Hello,

We run parcel sorting halls and repair the machines in our own workshops. Each transfer station has a turning arm and a sliding carriage, and their worn drives cause most of our stops. We need two reducing gearheads for servos: one with a bolt flange for the arm, one with a roller pinion for the carriage's rack. We need 300 pairs a year.

Both reduce 100:1. The flange must give 281 Nm at peak and 178 Nm on average, at up to 30 rpm. Our servo gives 4 Nm at peak and 2.5 Nm continuously. The pinion must give 159 Nm, or 4,000 N along the rack. The output also carries the arm: 4,220 N radially, 690 Nm of tilt, 19,000 N pushing towards the motor and 1,550 N pulling away. We accept no backlash, and position must hold within ±1 arcmin.

Overall length may be 85 mm with the flange and 120 mm with the pinion, and mass 6 kg and 6.5 kg.

These faces are fixed:
- Machine: a recess of Ø148 H7, 8 mm deep, then a bore of Ø125 H7, 15 mm deep. Twelve M5 screws on Ø138 come from behind.
- Arm: ISO 9409-1 pattern, boss Ø80 h8, bore Ø40 H7, eleven M6 and one 6 H7 dowel hole on Ø63.
- Rack: pitch 25 mm, 18.5 mm wide, cut for Ø12 rollers on a Ø76 circle, 250 mm of travel a turn.
- Servo: pilot Ø80, four M6 on Ø100, plain shaft 19 k6, 48 mm long.

The halls are dusty, run two shifts, and the gearheads hang in any position. They must not leak grease, and must stay under 100 °C. Our fitters must be able to change a servo and regrease the output bearing with the gearhead on the machine, and to replace worn inner parts in the workshop.

Regards,
Maintenance engineering

---

**What the loads ask for**

At 281 Nm and an assumed efficiency of 80%, the servo gives 281 / (100 × 0.8) = 3.5 Nm. The average of 178 Nm takes 2.2 Nm. Both are within the servo's 4 and 2.5 Nm.

On the rack, 250 mm a turn means a rolling circle of 250 / π = 79.6 mm, and 4,000 N × 39.8 mm = 159 Nm. Pitch 25 then fixes ten rollers. The flange sets the torque case and the tilt case. The two gearheads can therefore share everything except the output piece, its rollers and their bearings.

**100:1 in 85 mm without backlash**

A planetary gearhead needs two stages of 10:1. With a ring gear of 100 mm pitch diameter, the sun is only 100 / 9 = 11 mm, so the 19 mm motor shaft has to stop behind it. That leaves 85 − 48 = 37 mm for two stages, their carriers and a flange with a 12 mm deep bore. Its meshes also need running clearance, which is backlash.

A strain wave gear does it in one mesh. An oval cam spreads a thin cup of 200 teeth into a fixed ring of 202, and the cup creeps back two teeth a turn: 200 / 2 = 100. The cup is hollow, so the motor shaft and its coupling reach into it. The gearhead is 74 mm long.

**The cup and its teeth**

The cup has an 80 mm bore and is 42 mm long, with a wall of 0.4 mm. The cam lifts it 0.38 mm at each end of the long axis. Its teeth then stand 0.41 mm deep in the ring, and clear it by 0.35 mm on the short axis.

Peak shear in the wall is 281,000 / (2π × 40.2² × 0.4) = 69 MPa. The weakest place is the diaphragm at Ø64, also 0.4 thick: 281,000 / (2π × 32² × 0.4) = 109 MPa. From there it thickens to 0.6 at the boss, where the wave bends it. The cup is 42CrMo4 at 36 HRC. I estimate that peak torque uses 0.6 of its fatigue strength, which is to be tested.

Zero backlash needs ring spaces 0.003 mm tight on each flank, and pieces taken at random vary by more than that. Cup, ring gear and wave generator (the cam in its flexible ball bearing) are therefore gauged and paired within 0.005 mm of depth.

Twelve M5 screws clamp the boss to the output. At about 9.5 kN each, friction holds 12 × 9,500 × 0.15 × 0.0235 = 402 Nm. Six Ø4 pins would carry the peak alone at 281,000 / (23.5 × 6 × 12.6) = 158 MPa of shear.

**A motor shaft that is never quite central**

If the cam sat rigidly on the motor shaft, any error of the servo's pilot would go straight into the mesh. I estimate up to 0.10 mm, a quarter of the 0.41 mm by which the teeth engage. So the cam is screwed to a coupling: a steel tube, 36 outside and 20 inside, with a helical slot that leaves a 4 × 8 mm coil. The slot is sawn in five slanted half turns, each ending in a reamed Ø2.2 hole, so that the coil has no sharp corner.

The coupling's thin disc runs between two rings of sixty 3 mm balls. They hold it axially against an allowed 200 N of thrust and let it float 0.5 mm sideways. One M4 screw clamps the shaft. Counting only its own 5 kN, the grip is 0.15 × 5,000 × 0.019 = 14 Nm.

**Tilt on a single bearing**

Two angular contact bearings of 90 mm bore, 13 mm wide each, would add 10 mm and leave 1 mm of the length limit. One crossed roller bearing, 90 × 130 × 16, takes all directions. At 690 Nm its most loaded roller carries about 4 × 690 / (18 × 0.108 × 0.707) = 2,010 N.

The 19,000 N push goes through the bearing into a step in the housing and on into the machine, without loading a screw. Pull, and the lifting side of the tilt, go to the bearing cap. Tilt puts 4 × 690 / (12 × 0.138) = 1,670 N on the worst of its twelve M4 screws, which are set to about 5 kN.

On the output's sleeve, tilt puts up to 690,000 / (π × 45²) = 108 N on each millimetre of the retaining ring. The ring is 3 mm thick and bevelled 15°, so it wedges into its groove and leaves no end play.

**The pinion in one piece with the output**

A separate pinion of the same 50 mm length, bolted to the flange, would make 74 + 50 = 124 mm, over the limit. It would also put the rack 54 mm in front of the bearing's centre. In one piece with the sleeve, the gearhead is 107 mm long and the lever 37 mm, so the rack tilts the bearing by 4,000 × 0.037 = 148 Nm.

Each roller turns in two closed needle cups, 2,000 N each if one roller takes the whole thrust. The 22 mm gap leaves the rack 1.75 mm on each side.

**Materials and processes at 300 pairs**

Six hundred of most shared pieces do not justify casting patterns or forging dies. Round pieces are turned from bar or tube, and ground only where a fit or a rolling contact needs it.
- Housing, cap and outputs are 42CrMo4. The housing's pilots and seats are ground in one holding, so they run true to each other.
- The ring gear is ductile iron, with broached teeth.
- The motor adapter is 6061-T6 aluminium. It carries only the servo.
- Cup retainer and plate are hardened for the balls. The coupling's disc, at 36 HRC, is softer than the usual 58 for rolling contact; it must be hardened locally, which isn't in the model yet.

Bought parts are the crossed roller, flexible and needle bearings, balls, pins, retaining rings, screws, plugs, O-rings, shaft seals and sealant. No cable or hose enters the gearhead.

**Keeping grease in and dust out**

A shaft seal in the cap runs on the output's Ø101 land. Sealant fills ring cavities at both housing joints. At the motor, a gasket lies under the servo's flange. There is no input seal, so the servo must be ordered with a shaft seal.

Four screw plungers top up the output bearing before mounting. On the machine, any of four M4 plugs in the rim can give way to a grease nipple. They lie 15.5 mm in front of the mounting shoulder, outside the 8 mm recess.

**Assembly and repair**

1. The pinion gets its needle cups and rollers.
2. The output gets its pins, then cap with seal, bearing and retaining ring. This group goes into the housing, and the cap screws are tightened from the rear.
3. Cup, retainer and screws follow; then balls, coupling, balls and plate.
4. Ring gear, wave generator, clamp screw and adapter close the unit. Plungers and gasket come last.

Once the arm is propped, a servo is released with a key through the adapter. The key hole's edge is 16.7 mm behind the shoulder, clear of the 15 mm bore. The gear set comes out from the rear with the output bearing left in place.

**Check against the brief**

- Ratio: met, 100:1.
- Torque of 281 and 178 Nm: to be tested. The cup and its clamping carry 281 Nm by the sums above; tooth contact and fatigue life over two shifts are open.
- Servo torque: 3.5 and 2.2 Nm at the assumed efficiency; to be tested.
- Rack: travel met, 250 mm a turn. Thrust of 4,000 N to be tested. It leaves √(4,220² − 4,000²) = 1,340 N of the radial rating for the rack's separating force and preload.
- Output loads: to be tested. Only the tilt is sized above; strength and bearing life under combined load are open, and to be worked out before release.
- Length: met as drawn, 74 and 107 mm against 85 and 120; to be checked again with the new coil.
- Mass: met as drawn, about 5.0 and 6.1 kg without grease, of the allowed 6 and 6.5.
- Backlash and ±1 arcmin: to be tested on each matched set. The pinion's rollers have 0.03 mm of play in their cups, which the rack's preload, still to be set, must take up. At peak torque ±1 arcmin is missed: the cup's plain wall, 22.5 mm long, alone twists by 69 × 22.5 / (80,000 × 40.2) = 0.00048 rad, or 1.7 arcmin. At the pinion's 159 Nm the wall twists by 0.9 arcmin and the diaphragm by 159,000 / (4π × 80,000 × 0.4) × (1 / 32² − 1 / 40.2²) = 0.00014 rad, or 0.5 arcmin, so the carriage misses it too. Question to the buyer: must arm and carriage hold ±1 arcmin under load too? Each then needs its own encoder, from which its servo corrects the twist.
- 30 rpm and 100 °C: to be tested. At 178 Nm the loss is 178 × 3.14 × (1 / 0.8 − 1) = 140 W, most of which must leave through the mounting shoulder. The temperature this gives has to be calculated for the machine's frame and duty cycle.
- Leakage in any position: to be tested.
- Dust: not shown. The output seal's one lip faces the grease; it needs a dust lip too.
- Fixed faces: met as drawn. Machine: Ø148, Ø125, twelve M5 on Ø138. Arm: Ø80, Ø40, eleven M6 and a dowel hole on Ø63. Rack: ten Ø12 rollers on Ø76. Servo: Ø80, four M6 on Ø100, room for 56 mm of shaft.
- Servo change and regreasing on the machine: met.
- Workshop repair: met for the gear set, not shown for the output bearing. Cup, ring gear and wave generator are replaced only as a set. The output bearing is bonded to its seat, and its seal is made to order. A way to draw the bearing off without harming the sleeve must be found.

The coupling is the tightest piece. With the shaft 0.10 mm off centre, I estimate 500 MPa at the slot's end holes against a fatigue limit of 520, so it is tested first. That is too little: a broken coil cuts the arm off from its servo, and the arm can drop. The coil needs more turns against the offset, and a thicker section if the torque's share of the stress, which turns do not ease, asks for it. Both are to be worked out for a factor of 1.5 against fatigue, within the 11 mm that the flange gearhead has to spare. The plungers cannot be reached once the gearhead is bolted on.

**A coil that could let the arm go**

The model below still has the coil of five half turns, a coupling disc of 36 HRC and an output seal without a dust lip, and no encoder on arm or carriage. The coil holds up release of both gearheads, and so do the open sums for combined output load and the buyer's answer on ±1 arcmin under load.

design.py (build123d, millimetres) builds the pieces and their assembly, and ends with product, the parts list, where each made piece names the folder of its shop programs. Its other words: bodies: what moves as one, the first standing still; joins: how the copies of a body hold; joints: a tree, each at 0 in the pose drawn; flexible: thin and springy; couples: gears, screws, belts and cables; order: each copy with the way it comes from, and how far; show: about six seconds of the product at work; stands: false if it is held, hung or bolted down; mounted: what a wall, door or bench holds; bends: pressed aside as the other moves; part_of: the larger machine; yearly: how many are made in a year; spec: the ratings, loads, sizes and flows of such a product; drives: what moves each axis; tolerances: datums, sizes and fits that matter, by piece. Part 1 of 2:

FILE: design.py
"""Short strain wave servo gearhead, frame 148, ratio 100:1: one with a bolt flange, one with a roller pinion.

Every round piece is drawn about the z axis of its gearhead. z is the depth behind the flange face and
runs toward the motor; -y is up. Turned outlines are lists of corners (diameter, z, edge break).
"""

import math

from build123d import *


# ---- Edge breaks and fits
C02, C03, C05, C1 = [("chamfer", size) for size in (0.2, 0.3, 0.5, 1)]
R04, R1, R15, R2 = [("radius", size) for size in (0.4, 1, 1.5, 2)]
SLIP = 0.02  # comes off the diameter of a centring spigot
PRESS = 0.02  # goes on the seats of both bearings' inner rings, over the bore as measured
# Screws are class 12.9, set with thread locker: M2.5 at 1 Nm, M4 at 4, M5 at 9.5 (5 on the aluminium adapter).
PITCH = {2.5: 0.45, 4: 0.7, 5: 0.8, 6: 1.0}  # ISO metric coarse
CLEARANCE = {2.5: 2.9, 4: 4.5, 5: 5.5, 6: 6.6}
DRILL_POINT, REAM_STOCK = 140, 0.2

# ---- Body
BODY_D, CAP_D, CAP_CHAMFER = 148, 147, 3.5  # 148 h7 centres the gearhead in the machine
PILOT_D = 125  # h7, the second machine pilot
FACE_Z, SEAM_Z, TAPER_Z, SHOULDER_Z, SPLIT_Z, LENGTH = 14.5, 26.5, 36.5, 45, 56.5, 74
RIM_PCD, MOUNT_HOLES, MOUNT_M, MOUNT_DEPTH = 138, 12, 5, 10
CAP_SCREWS, CAP_SCREW_START, CAP_SCREW_M, CAP_SCREW_L = 12, 15, 4, 20
CAP_SCREW_Z, CAP_TAP_DEPTH, M4_POCKET_D = 40.5, 7.1, 7.5  # the heads lie 0.5 under the mounting shoulder
# The cap closes on the housing. Its joint face is ground to suit the bearing's width, so that it nips the outer ring; its bore stays clear.
CAP_NIP, CAP_PLAY = 0.03, 0.1
WEB_Z, WEB_BORE, WEB_CHAMFER, RACE_CLEAR_D = 43, 87.6, 1.2, 118
SEALANT_W, SEALANT_DEPTH = 0.9, 1  # ring cavities at both joints of the housing
OVERFLOW_D, OVERFLOW_W, OVERFLOW_DEPTH, CHANNEL_DEPTH = 111.8, 1, 0.4, 0.1

# ---- Grease ways of the output bearing, which is filled for life
# Each plunger tops it up with 0.06 cm3. For a whole new filling on the machine, any radial plug gives way to an M4 nipple.
GREASE_BORES, GREASE_PCD, GREASE_START, GREASE_STEP = 4, 137, 97.5, 45
GREASE_M, GREASE_TAP_DEPTH, GREASE_DEPTH = 6, 7.5, 15
GREASE_BORE = 4.5  # so narrow that its O-ring passes the thread untouched
PLUNGER_Z, PLUNGER_L, PLUNGER_HEAD_L, PLUNGER_D = 44.5, 10.8, 3.5, 4.4
PLUNGER_SLOT_W, PLUNGER_SLOT_DEPTH = 1, 1.2
O_RING_ID, O_RING_CORD, O_RING_Z, O_GROOVE_W = 2.8, 1, 35.2, 1.4
PORT_Z, PORT_M, PORT_TAP_DEPTH, PLUG_L, PLUG_DEPTH = 29.5, 4, 4.5, 2.5, 0.5

# ---- Output bearing (crossed roller, 90 x 130 x 16), its retaining ring and the output seal
BEARING_ID, BEARING_OD, BEARING_W, BEARING_Z, BEARING_PCD = 90, 130, 16, 29, 108
BEARING_FRONT, BEARING_REAR = BEARING_Z - BEARING_W / 2, BEARING_Z + BEARING_W / 2
CROSSED_ROLLERS, CROSSED_D, CROSSED_L = 36, 8, 7.6
# The retaining ring is bevelled: it wedges into its groove, and holds the inner ring against its shoulder without end play.
# The groove leaves it room to sink as far as the narrowest bearing needs.
CLIP_ID, CLIP_OD, CLIP_T, CLIP_GAP, CLIP_EYE_D = 87.8, 99, 3, 8, 2.5
CLIP_BEVEL, CLIP_BEVEL_D, CLIP_GROOVE_D, CLIP_GROOVE_Z = 15, 91, 86.8, BEARING_REAR - 0.25
OUTPUT_D, SEAL_OD, SEAL_CASE_ID = 101, 121, 104
SEAL_W, SEAL_CASE_T, SEAL_GRIP = 5, 0.8, 0.2
SEAL_OVERSIZE = 0.09

# ---- Rear of both outputs
SLEEVE_BORE, SLEEVE_Z, FLOOR_Z, CUP_SEAT_D, CUP_SEAT_Z = 82.5, 42.7, 19, 57, 18
SPIGOT_D, SPIGOT_FLOOR_Z = 26, 15
# The retainer screws stand close round the closed pilot bore, to keep the cup's boss small. Their friction holds 400 Nm.
HUB_SCREWS, HUB_SCREW_START, HUB_PCD, HUB_SCREW_M, HUB_SCREW_L, HUB_TAP_DEPTH = 12, 0, 47, 5, 12, 7.5
# Six pins between them key the cup to the output; the retainer shuts them in.
PINS, PIN_START, PIN_D, PIN_L, PIN_DEPTH, PIN_Z, PIN_OVERSIZE = 6, 15, 4, 8, 6, 12.3, 0.01  # m6 in H7
PIN_POSITION = 0.02  # the zone of each pin hole in output and cup: the spigot enters, and the screws draw the cup onto all six pins

# ---- Flange, ISO 9409-1-63: boss 80 h8, bore 40 H7, eleven M6 and a dowel hole 6 H7
BOSS_D, BOSS_L, CONE_D = 80, 6.5, 87
FLANGE_BORE, FLANGE_BORE_DEPTH, FLANGE_PCD, FLANGE_M = 40, 12, 63, 6
FLANGE_STEP, DOWEL_ANGLE, DOWEL_D = 22.5, 90, 6
FLANGE_ANGLES = [DOWEL_ANGLE + FLANGE_STEP * k for k in (1, 2, 4, 6, 7, 8, 9, 10, 12, 14, 15)]
FLANGE_TAP_DEPTH, DOWEL_DEPTH = 10, 6

# ---- Roller pinion for a rack of pitch 25, 18.5 wide: 250 of travel a turn
PINION_Z, CHEEK_T, CHEEK_GAP, PINION_HUB_D, PINION_BORE = -33, 14, 22, 50, 42
GAP_FRONT = PINION_Z + CHEEK_T
GAP_REAR = GAP_FRONT + CHEEK_GAP
PINION_FLOOR_Z = 3
# The rollers stand a little inside the circle of 79.6 on which the pinion rolls along the rack.
ROLLERS, ROLLER_START, ROLLER_PCD, ROLLER_D, NEEDLE_CUP_D = 10, 90, 76, 12, 18
# Drawn cups take their size from the seat: seat N6, roller h5, needle circle F8. The rack's preload takes up their running play.
NEEDLE_SEAT_D, JOURNAL_D, NEEDLE_CIRCLE_D = NEEDLE_CUP_D - 0.015, ROLLER_D - 0.005, ROLLER_D + 0.025
NEEDLE_CUP_FLOOR, NEEDLE_CUP_OVERSIZE, ROLLER_END_PLAY = 1.3, 0.02, 0.2
SEAT_PILOT_D, SEAT_PILOT_L, KNOCK_OUT_D = 18.3, 1, 3  # each inner seat has a lead-in, and a hole to vent it and drive its cup out
ROLLER_L = 2 * (CHEEK_T - NEEDLE_CUP_FLOOR) + CHEEK_GAP - ROLLER_END_PLAY

# ---- Strain wave gear set: 200 teeth on the cup, 202 on the ring
# Cup, ring gear and wave generator are gauged and paired, so that the teeth stand within 0.005 of their depth; each set stays together.
MODULE, CUP_TEETH, PRESSURE_ANGLE, SHIFT, TOOTH_H = 0.4, 200, 14.5, 2.75, 0.65
RING_TEETH = CUP_TEETH + 2
RATIO = -CUP_TEETH / (RING_TEETH - CUP_TEETH)
WAVE = 0.95 * MODULE  # how far the cam spreads the cup at each end of its long axis, in the plane of the balls
CUP_ROOT_D = MODULE * (CUP_TEETH + 2 * SHIFT - 2.5)
CUP_TIP_D = CUP_ROOT_D + 2 * TOOTH_H
CUP_BORE, CUP_WALL, CUP_BASE_Z, RIM_Z, TEETH_Z, WAVE_BALL_Z, MOUTH_Z = 80, 0.4, 20.5, 43, 46.5, 53, 60
CUP_BOSS_D, DIAPHRAGM_ROOT_T, DIAPHRAGM_THIN_D = 55, 0.6, 64  # the diaphragm thickens toward the boss
# The sprung cup flares toward its mouth. Behind the balls its teeth sink by just that flare; in front of them their tips are lowered.
LEAD_RELIEF, TIP_RELIEF = WAVE * (MOUTH_Z - WAVE_BALL_Z) / (WAVE_BALL_Z - CUP_BASE_Z), 0.15
# The ring's spaces (diameter, width) follow the path of the sprung teeth, 0.003 tight a flank: there is no backlash, and 30% of the teeth bear.
# The ring's tips are relieved, so that the cup's teeth enter clear of them under load.
RING_SPACE = [(82.44, 0.82), (82.64, 0.65), (83.6, 0.32)]
RING_TIP_D = RING_SPACE[0][0]
GEAR_D, GEAR_Z, GEAR_NOSE_D, GEAR_NOSE_Z = 108, 48.5, 87, 44
GEAR_SLIP = 0.03  # off the ring gear's pilot, which centres it in the housing and the adapter on it
GEAR_SCREWS, GEAR_SCREW_START, GEAR_PCD, GEAR_SCREW_M, GEAR_SCREW_L = 16, 11.25, 96, 5, 12
GEAR_SCREW_Z, GEAR_POCKET_D = 55, 9

# ---- Wave generator: oval cam in a flexible ball bearing, 60 x 80 x 13
CAM_D, CAM_BORE, CAM_Z, CAM_END_Z, CAM_NOSE_D, CAM_COLLAR_D, CAM_COLLAR_Z = 60, 38, 41, 59, 56, 70, 43
WAVE_W, WAVE_BALLS, WAVE_BALL_D, WAVE_RING_T = 13, 23, 7.14, 1.9
WAVE_Z, WAVE_PCD = WAVE_BALL_Z - WAVE_W / 2, (CAM_D + CUP_BORE) / 2
CAM_SCREWS, CAM_SCREW_START, CAM_PCD, CAM_SCREW_M, CAM_SCREW_L, CAM_SCREW_Z = 6, 30, 48, 4, 20, 54.5

# ---- Thrust bearing: the coupling's disc floats between two rings of loose balls
BALL_D, BALLS, BALL_PCD, BALL_PLAY = 3, 60, 62.5, 0.01
# Both raceways are ground. They are open toward the axis for the wheel, and there the coupling's flange guides the balls
RACE_R, RACE_FLANK, RACE_SHOULDER = 1.6, 60, 1
DISC_D, DISC_Z, DISC_T = 66, 31.5, 1.5
BALL_ZS = (DISC_Z - BALL_PLAY - BALL_D / 2, DISC_Z + DISC_T + BALL_PLAY + BALL_D / 2)
RACE_Z, PLATE_RACE_Z = BALL_ZS[0] - BALL_D / 2, BALL_ZS[1] + BALL_D / 2
RACE_CORNER_D = BALL_PCD + 2 * RACE_R * math.tan(math.radians(RACE_FLANK / 2))
RACE_EDGE_D = RACE_CORNER_D + 2 * RACE_SHOULDER / math.tan(math.radians(RACE_FLANK))
RETAINER_D, RETAINER_BORE, RETAINER_RIM_Z, RETAINER_NOSE_Z, RETAINER_CONE_Z = 77, 67, 36.5, 15.5, 26
HUB_SCREW_Z, HEAD_ROOM_D, SHAFT_ROOM_D, SHAFT_ROOM_Z = 24, 57, 20, 18
PLATE_BORE, PLATE_FRONT_Z, PLATE_Z = 59.5, PLATE_RACE_Z - RACE_SHOULDER, 38.5
PLATE_SCREWS, PLATE_PCD, PLATE_SCREW_M, PLATE_SCREW_L, PLATE_TAP_DEPTH = 16, 72, 2.5, 6, 4.8

# ---- Input coupling for a motor shaft 19 k6, up to 48 long
SHAFT_D, SHAFT_PLAY = 19, 0.03  # F7: the shaft slides in by hand
COUPLING_HRC = 36  # the coil is a spring: its blank is quenched and tempered to this, right through to the core
SHAFT_BORE, SHAFT_RELIEF_D, TUBE_D, TUBE_END_Z = SHAFT_D + SHAFT_PLAY, 20, 36, 69.5
COUPLING_FLANGE_D, COUPLING_Z, COUPLING_LEAD_IN = BALL_PCD - BALL_D - 1, 29.5, 0.8
DISH_D, DISH_Z, DISH_CONE_D, DISH_CONE_Z = 53, 33.5, 42, 37
# The helical slot is sawn in flat half turns, slanted from each side in turn
HELIX_Z, HELIX_LEAD, HELIX_HALF_TURNS, HELIX_SLANT, SLOT_W = 44.5, 5, 5, 5, 1
HALF_TURN_ZS = [HELIX_Z + HELIX_LEAD * (2 * k + 1) / 4 for k in range(HELIX_HALF_TURNS)]
SLOT_END_D = 2.2  # each half turn begins and ends in a reamed hole, so that the coil has no sharp corner
CROSS_SLIT_Z, CLAMP_M, CLAMP_L, CLAMP_SEAT = 59, 4, 12, 5
CLAMP_X, CLAMP_Z, KEY_M = 13.5, 65, 6
KEY_MOUTH_DEPTH, KEY_TAP_DEPTH, KEY_PLUG_DEPTH, KEY_PLUG_L = 6, 15, 7, 6  # a sunk plug shuts the key hole

# ---- Motor adapter for a servo of IEC flange 100: pilot 80, four M6 on 100
# The servo shuts the grease room: it seats on the gasket, and is ordered with a shaft seal.
ADAPTER_D, ADAPTER_CHAMFER = 124.5, 4.5
ADAPTER_SCREWS, ADAPTER_SCREW_START, ADAPTER_PCD, ADAPTER_SCREW_M = 6, 30, 116, 5
ADAPTER_SCREW_Z, ADAPTER_POCKET_D = 68, 10
ADAPTER_SCREW_L, ADAPTER_TAP_DEPTH, ADAPTER_RECESS_Z, ADAPTER_BORE, LIP_H = 20, 10, 60.3, 83, 0.5
MOTOR_PILOT_D, MOTOR_PILOT_Z = 80, 70
MOTOR_HOLES, MOTOR_HOLE_START, MOTOR_PCD, MOTOR_M, MOTOR_TAP_DEPTH = 4, 45, 100, 6, 9
GASKET_ID, GASKET_T, GASKET_SEAT_D, GASKET_SEAT_DEPTH = 84, 1, 90, 0.8
GASKET_D = GASKET_SEAT_D + 0.4  # its rim holds it in the seat

UNIT_SPACING = 243  # between the axes of the two gearheads

# ---- Turned outlines, each from front to rear
HOUSING_OUTSIDE = [(CAP_D, SEAM_Z, C03), (BODY_D - SLIP, TAPER_Z), (BODY_D - SLIP, SHOULDER_Z, C05),
                   (PILOT_D - SLIP, SHOULDER_Z, R04), (PILOT_D - SLIP, SPLIT_Z, C05)]
HOUSING_FRONT_BORE = [(BEARING_OD, SEAM_Z, C05), (BEARING_OD, BEARING_REAR, R04), (RACE_CLEAR_D, BEARING_REAR, C03),
                      (RACE_CLEAR_D, WEB_Z, R04), (WEB_BORE, WEB_Z, ("chamfer", WEB_CHAMFER))]
HOUSING_REAR_BORE = [(WEB_BORE, GEAR_Z, C05), (GEAR_D, GEAR_Z, R04), (GEAR_D, SPLIT_Z - SEALANT_DEPTH, C03),
                     (GEAR_D + 2 * SEALANT_W, SPLIT_Z - SEALANT_DEPTH, R04), (GEAR_D + 2 * SEALANT_W, SPLIT_Z)]

CAP_OUTSIDE = [(CAP_D, FACE_Z, ("chamfer", CAP_CHAMFER)), (CAP_D, SEAM_Z, C03)]
CAP_FRONT_BORE = [(SEAL_OD, FACE_Z, C03), (SEAL_OD, FACE_Z + SEAL_W, R04), (RACE_CLEAR_D, FACE_Z + SEAL_W, C02)]
CAP_REAR_BORE = [(RACE_CLEAR_D, BEARING_FRONT + CAP_NIP, C02), (BEARING_OD + CAP_PLAY, BEARING_FRONT + CAP_NIP, R04),
                 (BEARING_OD + CAP_PLAY, SEAM_Z - SEALANT_DEPTH, C03), (BEARING_OD + 2 * SEALANT_W, SEAM_Z - SEALANT_DEPTH, R04),
                 (BEARING_OD + 2 * SEALANT_W, SEAM_Z)]

SLEEVE_OUTSIDE = [(OUTPUT_D, BEARING_FRONT, C05), (BEARING_ID + PRESS, BEARING_FRONT, R04), (BEARING_ID + PRESS, SLEEVE_Z, C05)]
SLEEVE_INSIDE = [(0, SPIGOT_FLOOR_Z), (SPIGOT_D, SPIGOT_FLOOR_Z, R04), (SPIGOT_D, CUP_SEAT_Z, C05), (CUP_SEAT_D, CUP_SEAT_Z, R04),
                 (CUP_SEAT_D, FLOOR_Z, C03), (SLEEVE_BORE, FLOOR_Z, R2), (SLEEVE_BORE, SLEEVE_Z, C05)]
FLANGE_OUTSIDE = [(BOSS_D - SLIP, 0, C1), (BOSS_D - SLIP, BOSS_L, R04), (CONE_D, BOSS_L), (OUTPUT_D, BOSS_L + (OUTPUT_D - CONE_D) / 2)]
FLANGE_INSIDE = [(FLANGE_BORE, 0, C1), (FLANGE_BORE, FLANGE_BORE_DEPTH, R04), (0, FLANGE_BORE_DEPTH)]
PINION_OUTSIDE = [(OUTPUT_D, PINION_Z, C03), (OUTPUT_D, GAP_FRONT, C03), (PINION_HUB_D, GAP_FRONT),
                  (PINION_HUB_D, GAP_REAR), (OUTPUT_D, GAP_REAR, C03)]
PINION_INSIDE = [(PINION_BORE, PINION_Z, C03), (PINION_BORE, PINION_FLOOR_Z, R04), (0, PINION_FLOOR_Z)]
ROLLER_OUTSIDE = [(JOURNAL_D, 0, C05), (JOURNAL_D, ROLLER_L, C05)]

CUP_D = CUP_BORE + 2 * CUP_WALL
CUP_BASE_OUTSIDE = [(CUP_BOSS_D, CUP_SEAT_Z, C03), (CUP_BOSS_D, CUP_BASE_Z - DIAPHRAGM_ROOT_T, R15), (DIAPHRAGM_THIN_D, CUP_BASE_Z - CUP_WALL),
                    (CUP_D, CUP_BASE_Z - CUP_WALL, ("radius", 1 + CUP_WALL)), (CUP_D, RIM_Z)]
CUP_BASE_INSIDE = [(SPIGOT_D, CUP_SEAT_Z, C03), (SPIGOT_D, CUP_BASE_Z, C05), (CUP_BORE, CUP_BASE_Z, R1), (CUP_BORE, RIM_Z)]
CUP_RIM_OUTSIDE = [(CUP_D, RIM_Z), (CUP_TIP_D - 2 * TIP_RELIEF, TEETH_Z), (CUP_TIP_D, WAVE_BALL_Z), (CUP_TIP_D - 2 * LEAD_RELIEF, MOUTH_Z, C03)]
CUP_RIM_INSIDE = [(CUP_BORE, RIM_Z), (CUP_BORE, MOUTH_Z, C03)]

RETAINER_OUTSIDE = [(SPIGOT_D - SLIP, RETAINER_NOSE_Z, C05), (SPIGOT_D - SLIP, CUP_BASE_Z, R04), (CUP_BOSS_D, CUP_BASE_Z),
                    (RETAINER_D, RETAINER_CONE_Z), (RETAINER_D, RETAINER_RIM_Z, C03)]
RETAINER_HOLLOW = [(0, SHAFT_ROOM_Z), (SHAFT_ROOM_D, SHAFT_ROOM_Z, R04), (SHAFT_ROOM_D, HUB_SCREW_Z, C05), (HEAD_ROOM_D, HUB_SCREW_Z, R04)]
RETAINER_RACEWAY = [(HEAD_ROOM_D, RACE_Z, C02), (RACE_CORNER_D, RACE_Z, ("radius", RACE_R)), (RACE_EDGE_D, RACE_Z + RACE_SHOULDER)]
RETAINER_MOUTH = [(RETAINER_BORE, RACE_Z + RACE_SHOULDER, R04), (RETAINER_BORE, RETAINER_RIM_Z, C03)]
PLATE_OUTSIDE = [(RETAINER_BORE - SLIP, PLATE_FRONT_Z, C03), (RETAINER_BORE - SLIP, RETAINER_RIM_Z), (RETAINER_D, RETAINER_RIM_Z), (RETAINER_D, PLATE_Z)]
PLATE_RACEWAY = [(RACE_EDGE_D, PLATE_FRONT_Z), (RACE_CORNER_D, PLATE_RACE_Z, ("radius", RACE_R)), (PLATE_BORE, PLATE_RACE_Z, C02)]

COUPLING_FRONT = [(COUPLING_FLANGE_D, COUPLING_Z, ("chamfer", COUPLING_LEAD_IN)), (COUPLING_FLANGE_D, DISC_Z, R04), (DISC_D, DISC_Z, C02)]
COUPLING_REAR = [(DISC_D, DISC_Z + DISC_T, C02), (COUPLING_FLANGE_D, DISC_Z + DISC_T, R04), (COUPLING_FLANGE_D, CAM_Z, C05),
                 (CAM_BORE - SLIP, CAM_Z, R04), (CAM_BORE - SLIP, CAM_COLLAR_Z, C05), (TUBE_D, CAM_COLLAR_Z, R04), (TUBE_D, TUBE_END_Z, C05)]
COUPLING_DISH = [(DISH_D, COUPLING_Z, C03), (DISH_D, DISH_Z, R04), (DISH_CONE_D, DISH_Z), (SHAFT_RELIEF_D, DISH_CONE_Z),
                 (SHAFT_RELIEF_D, CROSS_SLIT_Z - SLOT_W), (SHAFT_BORE, CROSS_SLIT_Z)]
COUPLING_BORE = [(SHAFT_BORE, TUBE_END_Z, C05)]

CAM_OUTSIDE = [(CAM_NOSE_D, CAM_Z, C05), (CAM_NOSE_D, CAM_COLLAR_Z, R04), (CAM_COLLAR_D, CAM_COLLAR_Z, C1), (CAM_COLLAR_D, WAVE_Z, C03)]

GEAR_OUTSIDE = [(GEAR_NOSE_D, GEAR_NOSE_Z, C05), (GEAR_NOSE_D, GEAR_Z, R04), (GEAR_D - GEAR_SLIP, GEAR_Z, C05), (GEAR_D - GEAR_SLIP, MOUTH_Z, C05)]
GEAR_INSIDE = [(RING_TIP_D, GEAR_NOSE_Z, C03), (RING_TIP_D, MOUTH_Z, C03)]

ADAPTER_OUTSIDE = [(GEAR_D + 0.6, SPLIT_Z - LIP_H), (GEAR_D + 0.6 + 2 * LIP_H, SPLIT_Z), (ADAPTER_D, SPLIT_Z, C05), (ADAPTER_D, LENGTH, ("chamfer", ADAPTER_CHAMFER))]
ADAPTER_FRONT_BORE = [(GEAR_D, SPLIT_Z - LIP_H), (GEAR_D, ADAPTER_RECESS_Z, R04), (ADAPTER_BORE, ADAPTER_RECESS_Z, C05),
                      (ADAPTER_BORE, MOTOR_PILOT_Z, R04), (MOTOR_PILOT_D, MOTOR_PILOT_Z, C03)]
ADAPTER_REAR_BORE = [(MOTOR_PILOT_D, LENGTH - GASKET_SEAT_DEPTH, C03), (GASKET_SEAT_D, LENGTH - GASKET_SEAT_DEPTH, R04), (GASKET_SEAT_D, LENGTH)]

PLUNGER_OUTSIDE = [(PLUNGER_D, PLUNGER_Z - PLUNGER_L, C02), (PLUNGER_D, PLUNGER_Z - PLUNGER_HEAD_L - (GREASE_M - PLUNGER_D) / 2),
                   (GREASE_M, PLUNGER_Z - PLUNGER_HEAD_L), (GREASE_M, PLUNGER_Z, C05)]


# ---- Helpers
def section(outside, inside=()):
    """The half section of a turned piece, from its outer and inner outline. Without an inner one it is solid."""
    corners = [*outside, *reversed(inside or [(0, outside[0][1]), (0, outside[-1][1])])]
    with BuildSketch(Plane.XZ) as half:
        Polygon(*[(d / 2, z) for d, z, *_ in corners], align=None)
        for d, z, (kind, size) in [corner for corner in corners if len(corner) == 3]:
            vertex = half.vertices().sort_by_distance((d / 2, z, 0))[0]
            chamfer(vertex, size) if kind == "chamfer" else fillet(vertex, size)
    return half.sketch


def ring(bore, d, z0, z1, edge=None):
    """The half section of a plain ring."""
    ends = [(z, edge) if edge else (z,) for z in (z0, z1)]
    return section([(d, *end) for end in ends], [(bore, *end) for end in ends])


def round_section(d, z, radius):
    """The half section of a torus: a grease groove or the ring that joins the crossed rollers."""
    with BuildSketch(Plane.XZ) as half:
        with Locations((d / 2, z)):
            Circle(radius)
    return half.sketch


def spaced(count, start=0):
    return [start + 360 * k / count for k in range(count)]


def on_circle(pcd, angles):
    return [(pcd / 2 * math.cos(math.radians(a)), pcd / 2 * math.sin(math.radians(a))) for a in angles]


def drill_depth(m, tap_depth):
    """A blind tapped hole is drilled 1.6 pitches deeper than its thread."""
    return round(tap_depth + 1.6 * PITCH[m], 1)


def plain_hole(d, depth):
    """A flat-bottomed hole from z = 0 down, as a body to take away."""
    with BuildPart(mode=Mode.PRIVATE) as hole:
        Cylinder(d / 2, depth, align=(Align.CENTER, Align.CENTER, Align.MAX))
    return hole.part


def drilled_hole(d, depth):
    """The same with a drill's point below it."""
    tip = d / 2 / math.tan(math.radians(DRILL_POINT / 2))
    with BuildPart(mode=Mode.PRIVATE) as hole:
        revolve(section([(d, -depth), (d, 0)], [(0, -depth - tip), (0, 0)]), Axis.Z)
    return hole.part


def tapped_hole(m, depth):
    return plain_hole(m, depth) + drilled_hole(m - PITCH[m], drill_depth(m, depth))


def reamed_hole(d, depth):
    """A blind dowel hole with its lead-in, drilled 1 deeper than it is reamed."""
    with BuildPart(mode=Mode.PRIVATE) as hole:
        revolve(section([(d, -depth), (d, -C03[1]), (d + 2 * C03[1], 0)]), Axis.Z)
        add(drilled_hole(d - REAM_STOCK, depth + 1))
    return hole.part


def on_bevel(d):
    """The point at diameter d of the cone that the retaining ring shares with its groove."""
    return d, BEARING_REAR + CLIP_T - (CLIP_BEVEL_D - d) / 2 * math.tan(math.radians(CLIP_BEVEL))


def from_rear(z, places):
    return [Pos(x, y, z) for x, y in places]


def from_front(z, places):
    return [Pos(x, y, z) * Rot(180, 0, 0) for x, y in places]


def oval_arcs(d):
    """Centre, radius and middle angle of the four tangent quarter arcs that a ring of diameter d is sprung to. Its girth stays the same."""
    offset = 2 * WAVE / (2 - math.sqrt(2))
    ends, sides = d / 2 + WAVE - offset, d / 2 - WAVE + offset
    return [((offset, 0), ends, 0), ((0, -offset), sides, 90), ((-offset, 0), ends, 180), ((0, offset), sides, 270)]


def oval(d, z):
    with BuildSketch(Plane.XY.offset(z)) as outline:
        with BuildLine():
            for centre, radius, middle in oval_arcs(d):
                CenterArc(centre, radius, middle - 45, 90)
        make_face()
    return outline.sketch


def along_oval(d, count):
    """Places at equal steps along the oval, with x pointing outward."""
    places = []
    for angle in spaced(count):
        left = math.radians((angle + 45) % 360) * d / 2 + (oval_arcs(d)[0][1] - d / 2) * math.pi / 4
        for centre, radius, middle in oval_arcs(d) * 2:
            if left <= radius * math.pi / 2:
                places.append(Pos(*centre) * Rot(0, 0, middle - 45 + math.degrees(left / radius)) * Pos(radius, 0))
                break
            left -= radius * math.pi / 2
    return places


def sprung(half):
    """A ring of this half section, sprung to the oval."""
    with BuildPart(mode=Mode.PRIVATE) as whole:
        for centre, radius, middle in oval_arcs(CUP_BORE):
            revolve(Pos(*centre) * Rot(0, 0, middle - 45) * Pos(radius - CUP_BORE / 2, 0) * half, Axis((*centre, 0), (0, 0, 1)), 90)
    return whole.part


def cup_tooth_angle(d):
    """Half the angle that a tooth of the cup takes up at diameter d, in degrees."""
    involute = lambda a: math.tan(a) - a
    pressure = math.radians(PRESSURE_ANGLE)
    there = math.acos(MODULE * CUP_TEETH * math.cos(pressure) / d)
    return math.degrees((math.pi / 2 + 2 * SHIFT * math.tan(pressure)) / CUP_TEETH + involute(pressure) - involute(there))


def ring_gear_outline():
    """The corners of the ring gear's 202 tooth spaces."""
    flank = [(d, math.degrees(width / d)) for d, width in RING_SPACE]
    corners = [*[(d, -a) for d, a in flank], *reversed(flank)]
    return [on_circle(d, [middle + a])[0] for middle in spaced(RING_TEETH) for d, a in corners]


# ---- Hole patterns
MOUNT_PLACES = on_circle(RIM_PCD, spaced(MOUNT_HOLES))
CAP_SCREW_PLACES = on_circle(RIM_PCD, spaced(CAP_SCREWS, CAP_SCREW_START))
GREASE_ANGLES = [GREASE_START + GREASE_STEP * k for k in range(GREASE_BORES)]
GREASE_PLACES = on_circle(GREASE_PCD, GREASE_ANGLES)
GEAR_SCREW_PLACES = on_circle(GEAR_PCD, spaced(GEAR_SCREWS, GEAR_SCREW_START))
ADAPTER_SCREW_PLACES = on_circle(ADAPTER_PCD, spaced(ADAPTER_SCREWS, ADAPTER_SCREW_START))
MOTOR_PLACES = on_circle(MOTOR_PCD, spaced(MOTOR_HOLES, MOTOR_HOLE_START))
HUB_SCREW_PLACES = on_circle(HUB_PCD, spaced(HUB_SCREWS, HUB_SCREW_START))
PIN_PLACES = on_circle(HUB_PCD, spaced(PINS, PIN_START))
PLATE_SCREW_PLACES = on_circle(PLATE_PCD, spaced(PLATE_SCREWS))
CAM_SCREW_PLACES = on_circle(CAM_PCD, spaced(CAM_SCREWS, CAM_SCREW_START))
FLANGE_PLACES = on_circle(FLANGE_PCD, FLANGE_ANGLES)
DOWEL_PLACES = on_circle(FLANGE_PCD, [DOWEL_ANGLE])
ROLLER_PLACES = on_circle(ROLLER_PCD, spaced(ROLLERS, ROLLER_START))
BALL_PLACES = on_circle(BALL_PCD, spaced(BALLS))
GREASE_PORTS = [Rot(0, 0, a) * Pos(BODY_D / 2, 0, PORT_Z) * Rot(0, 90, 0) for a in GREASE_ANGLES]
HALF_TURNS = [Pos(0, 0, z) * Rot(0, 0, 180 * k) * Rot(HELIX_SLANT, 0, 0) for k, z in enumerate(HALF_TURN_ZS)]
SLOT_ENDS = [Rot(0, 0, 180 * k) * Pos(0, -TUBE_D / 2, HELIX_Z + HELIX_LEAD * k / 2) * Rot(90, 0, 0) for k in range(HELIX_HALF_TURNS + 1)]
CLAMP_PLACE = Pos(CLAMP_X, -CLAMP_SEAT, CLAMP_Z) * Rot(90, 0, 0)
KEY_WAY = Pos(CLAMP_X, -ADAPTER_D / 2, CLAMP_Z) * Rot(90, 0, 0)


# ---- Made pieces
def make_housing():
    with BuildPart() as housing:
        revolve(section(HOUSING_OUTSIDE, HOUSING_FRONT_BORE + HOUSING_REAR_BORE), Axis.Z)
        # the sealant's excess runs through a shallow channel into an overflow groove
        revolve(ring(GEAR_D, OVERFLOW_D, SPLIT_Z - CHANNEL_DEPTH, SPLIT_Z), Axis.Z, mode=Mode.SUBTRACT)
        revolve(ring(OVERFLOW_D - OVERFLOW_W, OVERFLOW_D + OVERFLOW_W, SPLIT_Z - OVERFLOW_DEPTH, SPLIT_Z), Axis.Z, mode=Mode.SUBTRACT)
        with Locations(from_rear(SHOULDER_Z, MOUNT_PLACES)):
            add(tapped_hole(MOUNT_M, MOUNT_DEPTH), mode=Mode.SUBTRACT)
        with Locations(from_rear(SHOULDER_Z, CAP_SCREW_PLACES)):
            add(plain_hole(M4_POCKET_D, SHOULDER_Z - CAP_SCREW_Z), mode=Mode.SUBTRACT)
        with Locations(from_rear(CAP_SCREW_Z, CAP_SCREW_PLACES)):
            CounterSinkHole(CLEARANCE[CAP_SCREW_M] / 2, CLEARANCE[CAP_SCREW_M] / 2 + C02[1], counter_sink_angle=90)
        with Locations(from_rear(GEAR_Z, GEAR_SCREW_PLACES)):
            add(plain_hole(GEAR_SCREW_M, GEAR_Z - WEB_Z), mode=Mode.SUBTRACT)
        with Locations(from_rear(SPLIT_Z, ADAPTER_SCREW_PLACES)):
            add(tapped_hole(ADAPTER_SCREW_M, ADAPTER_TAP_DEPTH), mode=Mode.SUBTRACT)
        # grease bores, and the ports that lead across them into the bearing seat
        with Locations(from_rear(SHOULDER_Z, GREASE_PLACES)):
            add(tapped_hole(GREASE_M, GREASE_TAP_DEPTH), mode=Mode.SUBTRACT)
            add(reamed_hole(GREASE_BORE, GREASE_DEPTH), mode=Mode.SUBTRACT)
        with Locations(GREASE_PORTS):
            add(plain_hole(PORT_M, PORT_TAP_DEPTH), mode=Mode.SUBTRACT)
            add(plain_hole(PORT_M - PITCH[PORT_M], (BODY_D - RACE_CLEAR_D) / 2), mode=Mode.SUBTRACT)
    return housing.part


def make_bearing_cap():
    with BuildPart() as cap:
        revolve(section(CAP_OUTSIDE, CAP_FRONT_BORE + CAP_REAR_BORE), Axis.Z)
        with Locations(from_rear(SEAM_Z, CAP_SCREW_PLACES)):
            add(tapped_hole(CAP_SCREW_M, CAP_TAP_DEPTH), mode=Mode.SUBTRACT)
    return cap.part


def output_blank(outside, inside):
    """An output with the rear that both versions share: bearing sleeve, ring groove, cup seat with its threads and pin holes."""
    with BuildPart(mode=Mode.PRIVATE) as blank:
        revolve(section(outside + SLEEVE_OUTSIDE, inside + SLEEVE_INSIDE), Axis.Z)
        revolve(section([(CLIP_BEVEL_D, CLIP_GROOVE_Z), on_bevel(CLIP_BEVEL_D)], [(CLIP_GROOVE_D, CLIP_GROOVE_Z), on_bevel(CLIP_GROOVE_D)]), Axis.Z, mode=Mode.SUBTRACT)
        with Locations(from_rear(CUP_SEAT_Z, HUB_SCREW_PLACES)):
            add(tapped_hole(HUB_SCREW_M, HUB_TAP_DEPTH), mode=Mode.SUBTRACT)
        with Locations(from_rear(CUP_SEAT_Z, PIN_PLACES)):
            add(reamed_hole(PIN_D, PIN_DEPTH), mode=Mode.SUBTRACT)
    return blank.part


def make_output_flange():
    with BuildPart() as flange:
        add(output_blank(FLANGE_OUTSIDE, FLANGE_INSIDE))
        with Locations(from_front(0, FLANGE_PLACES)):
            add(tapped_hole(FLANGE_M, FLANGE_TAP_DEPTH), mode=Mode.SUBTRACT)
        with Locations(from_front(0, DOWEL_PLACES)):
            add(reamed_hole(DOWEL_D, DOWEL_DEPTH), mode=Mode.SUBTRACT)
    return flange.part


def make_pinion_body():
    with BuildPart() as pinion:
        add(output_blank(PINION_OUTSIDE, PINION_INSIDE))
        # seats of the needle cups, in line through the outer cheek into the inner one
        with Locations(from_front(PINION_Z, ROLLER_PLACES)):
            add(plain_hole(NEEDLE_SEAT_D, 2 * CHEEK_T + CHEEK_GAP), mode=Mode.SUBTRACT)
            Cone(NEEDLE_SEAT_D / 2, NEEDLE_SEAT_D / 2 + C03[1], C03[1], align=(Align.CENTER, Align.CENTER, Align.MAX), mode=Mode.SUBTRACT)
        with Locations(from_front(GAP_REAR, ROLLER_PLACES)):
            add(plain_hole(SEAT_PILOT_D, SEAT_PILOT_L), mode=Mode.SUBTRACT)
            add(plain_hole(KNOCK_OUT_D, FLOOR_Z - GAP_REAR), mode=Mode.SUBTRACT)
    return pinion.part


def make_roller():
    with BuildPart() as roller:
        revolve(section(ROLLER_OUTSIDE), Axis.Z)
    return roller.part


def cup_tooth_space():
    """One space between the cup's teeth, about the x axis: straight as far as the balls, then sinking toward the mouth."""
    flank = [on_circle(d, [180 / CUP_TEETH - cup_tooth_angle(d)])[0] for d in (CUP_ROOT_D, CUP_TIP_D + TOOTH_H / 4)]
    with BuildPart(mode=Mode.PRIVATE) as space:
        for z, sunk in ((RIM_Z, 0), (WAVE_BALL_Z, 0), (MOUTH_Z, LEAD_RELIEF)):
            with BuildSketch(Plane.XY.offset(z)):
                with Locations((-sunk, 0)):
                    Polygon(*[(x, -y) for x, y in flank], *reversed(flank), align=None)
        loft(ruled=True)
    return space.part


def make_flexible_cup():
    # It is drawn round, as it is made. Fitted, the wave generator springs it oval: its teeth then stand 0.4 deep
    # in the ring gear at both ends of the cam's long axis, and 0.35 clear on the short one
    space = cup_tooth_space()
    with BuildPart() as cup:
        revolve(section(CUP_BASE_OUTSIDE, CUP_BASE_INSIDE), Axis.Z)
        revolve(section(CUP_RIM_OUTSIDE, CUP_RIM_INSIDE), Axis.Z)
        with Locations(from_rear(CUP_BASE_Z, HUB_SCREW_PLACES)):
            add(plain_hole(CLEARANCE[HUB_SCREW_M], CUP_BASE_Z - CUP_SEAT_Z), mode=Mode.SUBTRACT)
        with Locations(from_rear(CUP_BASE_Z, PIN_PLACES)):
            add(plain_hole(PIN_D, CUP_BASE_Z - CUP_SEAT_Z), mode=Mode.SUBTRACT)
        with PolarLocations(0, CUP_TEETH, 180 / CUP_TEETH):
            add(space, mode=Mode.SUBTRACT)
    return cup.part


def make_cup_retainer():
    with BuildPart() as retainer:
        revolve(section([(0, RETAINER_NOSE_Z)] + RETAINER_OUTSIDE, RETAINER_HOLLOW + RETAINER_RACEWAY + RETAINER_MOUTH), Axis.Z)
        with Locations(from_rear(HUB_SCREW_Z, HUB_SCREW_PLACES)):
            add(plain_hole(CLEARANCE[HUB_SCREW_M], HUB_SCREW_Z - CUP_BASE_Z), mode=Mode.SUBTRACT)
        with Locations(from_rear(RETAINER_RIM_Z, PLATE_SCREW_PLACES)):
            add(tapped_hole(PLATE_SCREW_M, PLATE_TAP_DEPTH), mode=Mode.SUBTRACT)
    return retainer.part


def make_retainer_plate():
    with BuildPart() as plate:
        revolve(section(PLATE_OUTSIDE, [*PLATE_RACEWAY, (PLATE_BORE, PLATE_Z)]), Axis.Z)
        with Locations(from_rear(PLATE_Z, PLATE_SCREW_PLACES)):
            add(plain_hole(CLEARANCE[PLATE_SCREW_M], PLATE_Z - RETAINER_RIM_Z), mode=Mode.SUBTRACT)
    return plate.part


def make_input_coupling():
    with BuildPart() as coupling:
        revolve(section(COUPLING_FRONT + COUPLING_REAR, COUPLING_DISH + COUPLING_BORE), Axis.Z)
        with Locations(SLOT_ENDS):
            add(plain_hole(SLOT_END_D, TUBE_D / 2), mode=Mode.SUBTRACT)
        with Locations(HALF_TURNS):
            Box(TUBE_D, TUBE_D + 2, SLOT_W, align=(Align.MIN, Align.CENTER, Align.CENTER), mode=Mode.SUBTRACT)
        with Locations(from_rear(CAM_Z, CAM_SCREW_PLACES)):
            add(plain_hole(CAM_SCREW_M, CAM_Z - DISH_Z), mode=Mode.SUBTRACT)
        # shaft clamp: a slit across half the tube, a slit along it, and the screw that draws it shut
        with Locations((0, 0, CROSS_SLIT_Z)):
            Box(TUBE_D, 2 * TUBE_D, SLOT_W, align=(Align.MIN, Align.CENTER, Align.MIN), mode=Mode.SUBTRACT)
            Box(TUBE_D, SLOT_W, TUBE_D, align=(Align.MIN, Align.CENTER, Align.MIN), mode=Mode.SUBTRACT)
        with Locations(CLAMP_PLACE):
            Cylinder(M4_POCKET_D / 2, TUBE_D, align=(Align.CENTER, Align.CENTER, Align.MIN), mode=Mode.SUBTRACT)
            add(plain_hole(CLEARANCE[CLAMP_M], CLAMP_SEAT), mode=Mode.SUBTRACT)
            add(plain_hole(CLAMP_M, TUBE_D), mode=Mode.SUBTRACT)
    return coupling.part


def make_cam():
    with BuildPart() as cam:
        extrude(oval(CAM_D + PRESS, WAVE_Z), CAM_END_Z - WAVE_Z)
        chamfer(cam.edges().group_by(Axis.Z)[-1], C05[1])
        revolve(section(CAM_OUTSIDE), Axis.Z)
        with Locations((0, 0, CAM_END_Z)):
            Hole(CAM_BORE / 2)
        chamfer(cam.edges().filter_by(GeomType.CIRCLE).filter_by(lambda edge: abs(edge.radius - CAM_BORE / 2) < 0.01).filter_by(
            lambda edge: min(abs(edge.center().Z - z) for z in (CAM_Z, CAM_END_Z)) < 0.01), C05[1])
        with Locations(from_rear(CAM_END_Z, CAM_SCREW_PLACES)):
            CounterBoreHole(CLEARANCE[CAM_SCREW_M] / 2, M4_POCKET_D / 2, CAM_END_Z - CAM_SCREW_Z)
    return cam.part


def make_ring_gear():
    with BuildPart() as gear:
        revolve(section(GEAR_OUTSIDE, GEAR_INSIDE), Axis.Z)
        with BuildSketch(Plane.XY.offset(GEAR_NOSE_Z)):
            Polygon(*ring_gear_outline(), align=None)
        extrude(amount=MOUTH_Z - GEAR_NOSE_Z, mode=Mode.SUBTRACT)
        with Locations(from_rear(MOUTH_Z, GEAR_SCREW_PLACES)):
            CounterBoreHole(CLEARANCE[GEAR_SCREW_M] / 2, GEAR_POCKET_D / 2, MOUTH_Z - GEAR_SCREW_Z)
    return gear.part


def make_motor_adapter():
    with BuildPart() as adapter:
        revolve(section(ADAPTER_OUTSIDE, ADAPTER_FRONT_BORE + ADAPTER_REAR_BORE), Axis.Z)
        with Locations(from_rear(LENGTH, ADAPTER_SCREW_PLACES)):
            CounterBoreHole(CLEARANCE[ADAPTER_SCREW_M] / 2, ADAPTER_POCKET_D / 2, LENGTH - ADAPTER_SCREW_Z)
        with Locations(from_rear(LENGTH, MOTOR_PLACES)):
            add(tapped_hole(MOTOR_M, MOTOR_TAP_DEPTH), mode=Mode.SUBTRACT)
        # the hexagon key reaches the clamp screw through this hole
        with Locations(KEY_WAY):
            add(plain_hole(CLEARANCE[KEY_M], KEY_MOUTH_DEPTH), mode=Mode.SUBTRACT)
            add(plain_hole(KEY_M, KEY_TAP_DEPTH), mode=Mode.SUBTRACT)
            add(plain_hole(KEY_M - PITCH[KEY_M], ADAPTER_D / 2), mode=Mode.SUBTRACT)
    return adapter.part


def make_grease_plunger():
    with BuildPart() as plunger:
        revolve(section(PLUNGER_OUTSIDE), Axis.Z)
        revolve(ring(O_RING_ID, GREASE_M, O_RING_Z - O_GROOVE_W / 2, O_RING_Z + O_GROOVE_W / 2), Axis.Z, mode=Mode.SUBTRACT)
        with Locations((0, 0, PLUNGER_Z)):
            Box(2 * GREASE_M, PLUNGER_SLOT_W, 2 * PLUNGER_SLOT_DEPTH, mode=Mode.SUBTRACT)
    return plunger.part


def make_motor_gasket():
    with BuildPart() as gasket:
        with BuildSketch():
            Circle(GASKET_D / 2)
            Circle(GASKET_ID / 2, mode=Mode.SUBTRACT)
        extrude(amount=GASKET_T)
    return gasket.part


# ---- Bought pieces
def make_screw(m, length):
    """ISO 4762 socket cap screw."""
    head, key = {2.5: (4.5, 2), 4: (7, 3), 5: (8.5, 4)}[m]
    with BuildPart() as screw:
        revolve(section([(m, -length, ("chamfer", 0.1 * m)), (m, 0), (head, 0), (head, m, ("chamfer", 0.1 * m))]), Axis.Z)
        with BuildSketch(Plane.XY.offset(m)):
            RegularPolygon(key / 2, 6, major_radius=False)
        extrude(amount=-0.55 * m, mode=Mode.SUBTRACT)
    return screw.part


def make_pin():
    """ISO 2338 parallel pin."""
    with BuildPart() as pin:
        revolve(section([(PIN_D + PIN_OVERSIZE, z, ("chamfer", 0.1 * PIN_D)) for z in (0, PIN_L)]), Axis.Z)
    return pin.part


def make_plug(m, length):
    """ISO 4026 set screw."""
    with BuildPart() as plug:
        revolve(section([(m, -length, ("chamfer", 0.1 * m)), (m, 0)]), Axis.Z)
        with BuildSketch():
            RegularPolygon(m / 4, 6, major_radius=False)
        extrude(amount=-0.4 * length, mode=Mode.SUBTRACT)
    return plug.part


def make_ball():
    with BuildPart() as ball:
        Sphere(BALL_D / 2)
    return ball.part


def make_o_ring():
    with BuildPart() as o_ring:
        Torus((O_RING_ID + O_RING_CORD) / 2, O_RING_CORD / 2)
    return o_ring.part


def crossed_raceway():
    with BuildSketch(Plane.XZ) as vee:
        with Locations((BEARING_PCD / 2, BEARING_Z)):
            Rectangle(CROSSED_D + SLIP, CROSSED_D + SLIP, rotation=45)
    return vee.sketch


def make_bearing_outer_ring():
    with BuildPart() as outer:
        revolve(ring(BEARING_PCD + 1, BEARING_OD, BEARING_FRONT, BEARING_REAR, C05), Axis.Z)
        revolve(crossed_raceway(), Axis.Z, mode=Mode.SUBTRACT)
        # grease groove, and holes from it to the raceway
        revolve(round_section(BEARING_OD + 1, BEARING_Z, 1.2), Axis.Z, mode=Mode.SUBTRACT)
        with Locations([Pos(0, 0, BEARING_Z - PORT_Z) * port for port in GREASE_PORTS]):
            Cylinder(1, BODY_D - BEARING_PCD, mode=Mode.SUBTRACT)
    return outer.part


def make_bearing_inner_ring():
    with BuildPart() as inner:
        revolve(ring(BEARING_ID, BEARING_PCD - 1, BEARING_FRONT, BEARING_REAR, C05), Axis.Z)
        revolve(crossed_raceway(), Axis.Z, mode=Mode.SUBTRACT)
    return inner.part


def make_bearing_rollers():
    # Rollers at right angles in turn; they and their spacers are drawn as one ring
    with BuildPart() as rollers:
        revolve(round_section(BEARING_PCD, BEARING_Z, CROSSED_D / 4), Axis.Z)
        with Locations([Rot(0, 0, a) * Pos(BEARING_PCD / 2, 0, BEARING_Z) * Rot(0, 45 if k % 2 else -45, 0) for k, a in enumerate(spaced(CROSSED_ROLLERS, 5))]):
            Cylinder(CROSSED_D / 2, CROSSED_L)
    return rollers.part


def make_retaining_ring():
    with BuildPart() as clip:
        revolve(section([(CLIP_OD, BEARING_REAR), (CLIP_OD, BEARING_REAR + CLIP_T)],
                        [(CLIP_ID, BEARING_REAR), on_bevel(CLIP_ID), on_bevel(CLIP_BEVEL_D)]), Axis.Z, 360 - CLIP_GAP)
        # eyes for the pliers
        with Locations(from_rear(BEARING_REAR + CLIP_T, on_circle((CLIP_BEVEL_D + CLIP_OD) / 2, [CLIP_GAP / 2, -1.5 * CLIP_GAP]))):
            Hole(CLIP_EYE_D / 2)
    return clip.part


def make_seal_case():
    with BuildPart() as case:
        revolve(section([(SEAL_OD + SEAL_OVERSIZE, FACE_Z, R1), (SEAL_OD + SEAL_OVERSIZE, FACE_Z + SEAL_W, C05)],
                        [(SEAL_CASE_ID, FACE_Z, ("radius", 0.7)), (SEAL_CASE_ID, FACE_Z + SEAL_CASE_T), (SEAL_OD - 2 * SEAL_CASE_T, FACE_Z + SEAL_CASE_T),
                         (SEAL_OD - 2 * SEAL_CASE_T, FACE_Z + SEAL_W)]), Axis.Z)
    return case.part


def make_seal_lip():
    root, edge = FACE_Z + SEAL_CASE_T, FACE_Z + SEAL_W - 1
    with BuildPart() as lip:
        revolve(section([(SEAL_CASE_ID + 6, root), (SEAL_CASE_ID + 6, root + 1), (SEAL_CASE_ID, root + 1), (SEAL_CASE_ID, edge + 1)],
                        [(OUTPUT_D + 1, root), (OUTPUT_D + 1, edge - 1), (OUTPUT_D - 2 * SEAL_GRIP, edge), (OUTPUT_D + 1, edge + 1)]), Axis.Z)
    return lip.part


def wave_race(bore, d):
    """The half section of a ring of the flexible bearing, with its ball track."""
    with BuildSketch(Plane.XZ) as half:
        with Locations(((bore + d) / 4, WAVE_BALL_Z)):
            Rectangle((d - bore) / 2, WAVE_W)
        chamfer(half.vertices(), C03[1])
        with Locations((WAVE_PCD / 2, WAVE_BALL_Z)):
            Circle(WAVE_BALL_D / 2 + BALL_PLAY, mode=Mode.SUBTRACT)
    return half.sketch


def make_wave_inner_ring():
    with BuildPart() as inner:
        add(sprung(wave_race(CAM_D, CAM_D + 2 * WAVE_RING_T)))
    return inner.part


def make_wave_outer_ring():
    with BuildPart() as outer:
        add(sprung(wave_race(CUP_BORE - 2 * WAVE_RING_T, CUP_BORE)))
    return outer.part


def make_wave_balls():
    """The balls of the flexible bearing in their snap cage."""
    with BuildPart() as balls:
        revolve(ring(WAVE_PCD - 3, WAVE_PCD + 3, WAVE_Z + 1, WAVE_BALL_Z - 1), Axis.Z)
        with Locations([Pos(0, 0, WAVE_BALL_Z) * place for place in along_oval(WAVE_PCD, WAVE_BALLS)]):
            Sphere(WAVE_BALL_D / 2)
    return balls.part

def make_needle_cup():
    """Drawn cup needle bearing with a closed end at z = 0. It is oversize until it is pressed in."""
    d = NEEDLE_CUP_D + NEEDLE_CUP_OVERSIZE
    with BuildPart() as cup:
        revolve(section([(0, 0), (d, 0, ("radius", 0.8)), (d, CHEEK_T, ("radius", 0.8))],
                        [(0, NEEDLE_CUP_FLOOR), (NEEDLE_CIRCLE_D, NEEDLE_CUP_FLOOR), (NEEDLE_CIRCLE_D, CHEEK_T - 0.5),
                         (ROLLER_D + 3, CHEEK_T - 0.5), (ROLLER_D + 3, CHEEK_T)]), Axis.Z)
    return cup.part


def make_sealant(bore, z, top):
    """The sealant that fills a ring cavity at the joint at z; top is the outline of the piece that shuts it, from the bore outward."""
    floor, d = z - SEALANT_DEPTH, bore + 2 * SEALANT_W
    with BuildPart() as bead:
        revolve(section([(d, floor, R04), (d, z)], [(bore, floor), *top]), Axis.Z)
    return bead.part


AXIS_Z = BODY_D / 2
FLANGE_UNIT = Pos(0, 0, AXIS_Z) * Rot(0, 0, -90) * Rot(-90, 0, 0)
PINION_UNIT = Pos(0, UNIT_SPACING, 0) * FLANGE_UNIT


def in_both(piece, places=(Pos(),)):
    return [unit * place * piece for unit in (FLANGE_UNIT, PINION_UNIT) for place in places]


if __name__ == "__main__":
    roller, needle_cup = make_roller(), make_needle_cup()
    assembly = Compound(children=[
        *in_both(make_housing()),  # Housing
        *in_both(make_bearing_cap()),  # Bearing cap
        *in_both(make_screw(CAP_SCREW_M, CAP_SCREW_L), from_rear(CAP_SCREW_Z, CAP_SCREW_PLACES)),  # Cap screw
        *in_both(make_seal_case()),  # Output seal case
        *in_both(make_seal_lip()),  # Output seal lip
        *in_both(make_bearing_outer_ring()),  # Output bearing outer ring
        *in_both(make_bearing_rollers()),  # Output bearing rollers
        *in_both(make_bearing_inner_ring()),  # Output bearing inner ring
        *in_both(make_retaining_ring()),  # Retaining ring
        FLANGE_UNIT * make_output_flange(),  # Output flange-1
        PINION_UNIT * make_pinion_body(),  # Pinion body-1
        *[PINION_UNIT * place * needle_cup for place in from_front(GAP_REAR + CHEEK_T, ROLLER_PLACES) + from_rear(PINION_Z, ROLLER_PLACES)],  # Needle cup
        *[PINION_UNIT * place * roller for place in from_rear(PINION_Z + NEEDLE_CUP_FLOOR + ROLLER_END_PLAY / 2, ROLLER_PLACES)],  # Roller
        *in_both(make_pin(), from_rear(PIN_Z, PIN_PLACES)),  # Drive pin
        *in_both(make_flexible_cup()),  # Flexible cup
        *in_both(make_cup_retainer()),  # Cup retainer
        *in_both(make_screw(HUB_SCREW_M, HUB_SCREW_L), from_rear(HUB_SCREW_Z, HUB_SCREW_PLACES)),  # Retainer screw
        *in_both(make_ball(), [place for z in BALL_ZS for place in from_rear(z, BALL_PLACES)]),  # Thrust ball
        *in_both(make_retainer_plate()),  # Retainer plate
        *in_both(make_screw(PLATE_SCREW_M, PLATE_SCREW_L), from_rear(PLATE_Z, PLATE_SCREW_PLACES)),  # Plate screw
        *in_both(make_input_coupling()),  # Input coupling
        *in_both(make_screw(CLAMP_M, CLAMP_L), [CLAMP_PLACE]),  # Clamp screw
        *in_both(make_cam()),  # Cam
        *in_both(make_wave_inner_ring()),  # Wave bearing inner ring
        *in_both(make_wave_balls()),  # Wave bearing balls
        *in_both(make_wave_outer_ring()),  # Wave bearing outer ring
        *in_both(make_screw(CAM_SCREW_M, CAM_SCREW_L), from_rear(CAM_SCREW_Z, CAM_SCREW_PLACES)),  # Cam screw
        *in_both(make_ring_gear()),  # Ring gear
        *in_both(make_screw(GEAR_SCREW_M, GEAR_SCREW_L), from_rear(GEAR_SCREW_Z, GEAR_SCREW_PLACES)),  # Gear screw
        *in_both(make_sealant(BEARING_OD, SEAM_Z, [(BEARING_OD, SEAM_Z)])),  # Cap sealant
        *in_both(make_sealant(GEAR_D, SPLIT_Z, [ADAPTER_FRONT_BORE[0], *ADAPTER_OUTSIDE[:2]])),  # Adapter sealant
        *in_both(make_motor_adapter()),  # Motor adapter
        *in_both(make_screw(ADAPTER_SCREW_M, ADAPTER_SCREW_L), from_rear(ADAPTER_SCREW_Z, ADAPTER_SCREW_PLACES)),  # Adapter screw
        *in_both(make_plug(KEY_M, KEY_PLUG_L), [KEY_WAY * Pos(0, 0, -KEY_PLUG_DEPTH)]),  # Key hole plug
        *in_both(make_motor_gasket(), [Pos(0, 0, LENGTH - GASKET_SEAT_DEPTH)]),  # Motor gasket
        *in_both(make_plug(PORT_M, PLUG_L), [port * Pos(0, 0, -PLUG_DEPTH) for port in GREASE_PORTS]),  # Grease plug
        *in_both(make_grease_plunger(), from_rear(0, GREASE_PLACES)),  # Grease plunger
        *in_both(make_o_ring(), from_rear(O_RING_Z, GREASE_PLACES)),  # Plunger O-ring
    ])


# ---- The product
PEAK_NM, AVERAGE_NM, PINION_NM, THRUST_N, EFFICIENCY = 281, 178, 159, 4000, 0.8  # ratings at 100:1
RADIAL_N, PUSH_N, PULL_N, TILT_NM = 4220, 19000, 1550, 690  # ratings of the output bearing
FRONT, REAR, UP = [-1, 0, 0], [1, 0, 0], [0, 0, 1]
VERSIONS = {1: ("flange", "Output flange-1", FLANGE_UNIT), 2: ("pinion", "Pinion body-1", PINION_UNIT)}
CROSSED_BEARING = ["Output bearing outer ring", "Output bearing rollers", "Output bearing inner ring"]
WAVE_BEARING = ["Wave bearing inner ring", "Wave bearing balls", "Wave bearing outer ring"]
EACH = {"Cap screw": CAP_SCREWS, "Drive pin": PINS, "Retainer screw": HUB_SCREWS, "Thrust ball": 2 * BALLS, "Plate screw": PLATE_SCREWS, "Cam screw": CAM_SCREWS,
        "Gear screw": GEAR_SCREWS, "Adapter screw": ADAPTER_SCREWS, "Grease plug": GREASE_BORES, "Grease plunger": GREASE_BORES, "Plunger O-ring": GREASE_BORES}
NEEDLE_CUPS = [f"Needle cup-{k + 1}" for k in range(2 * ROLLERS)]
ROLLER_COPIES = [f"Roller-{k + 1}" for k in range(ROLLERS)]


def copies(unit, *names):
    """The copies of these pieces in gearhead 1 (flange) or 2 (pinion)."""
    return [f"{name}-{(unit - 1) * EACH.get(name, 1) + k + 1}" for name in names for k in range(EACH.get(name, 1))]


def point(unit, x, y, z):
    return list((VERSIONS[unit][2] * Pos(x, y, z)).position)


def outward(angle):
    return [0, -math.cos(math.radians(angle)), -math.sin(math.radians(angle))]


def joins(unit):
    output = VERSIONS[unit][1]
    pairs = [("Output seal case", "Bearing cap", "press"),
             ("Wave bearing inner ring", "Cam", "press"),  # pressed on with retaining compound
             ("Motor gasket", "Motor adapter", "press"),
             *[("Cap sealant", other, "glue") for other in ("Bearing cap", "Housing", "Output bearing outer ring")],
             *[("Adapter sealant", other, "glue") for other in ("Housing", "Ring gear", "Motor adapter")]]
    return [*[[*copies(unit, a, b), how] for a, b, how in pairs],
            [f"Output bearing inner ring-{unit}", output, "press"],  # pressed on with retaining compound
            [f"Retaining ring-{unit}", output, "snap"],
            *[[pin, output, "press"] for pin in copies(unit, "Drive pin")]]
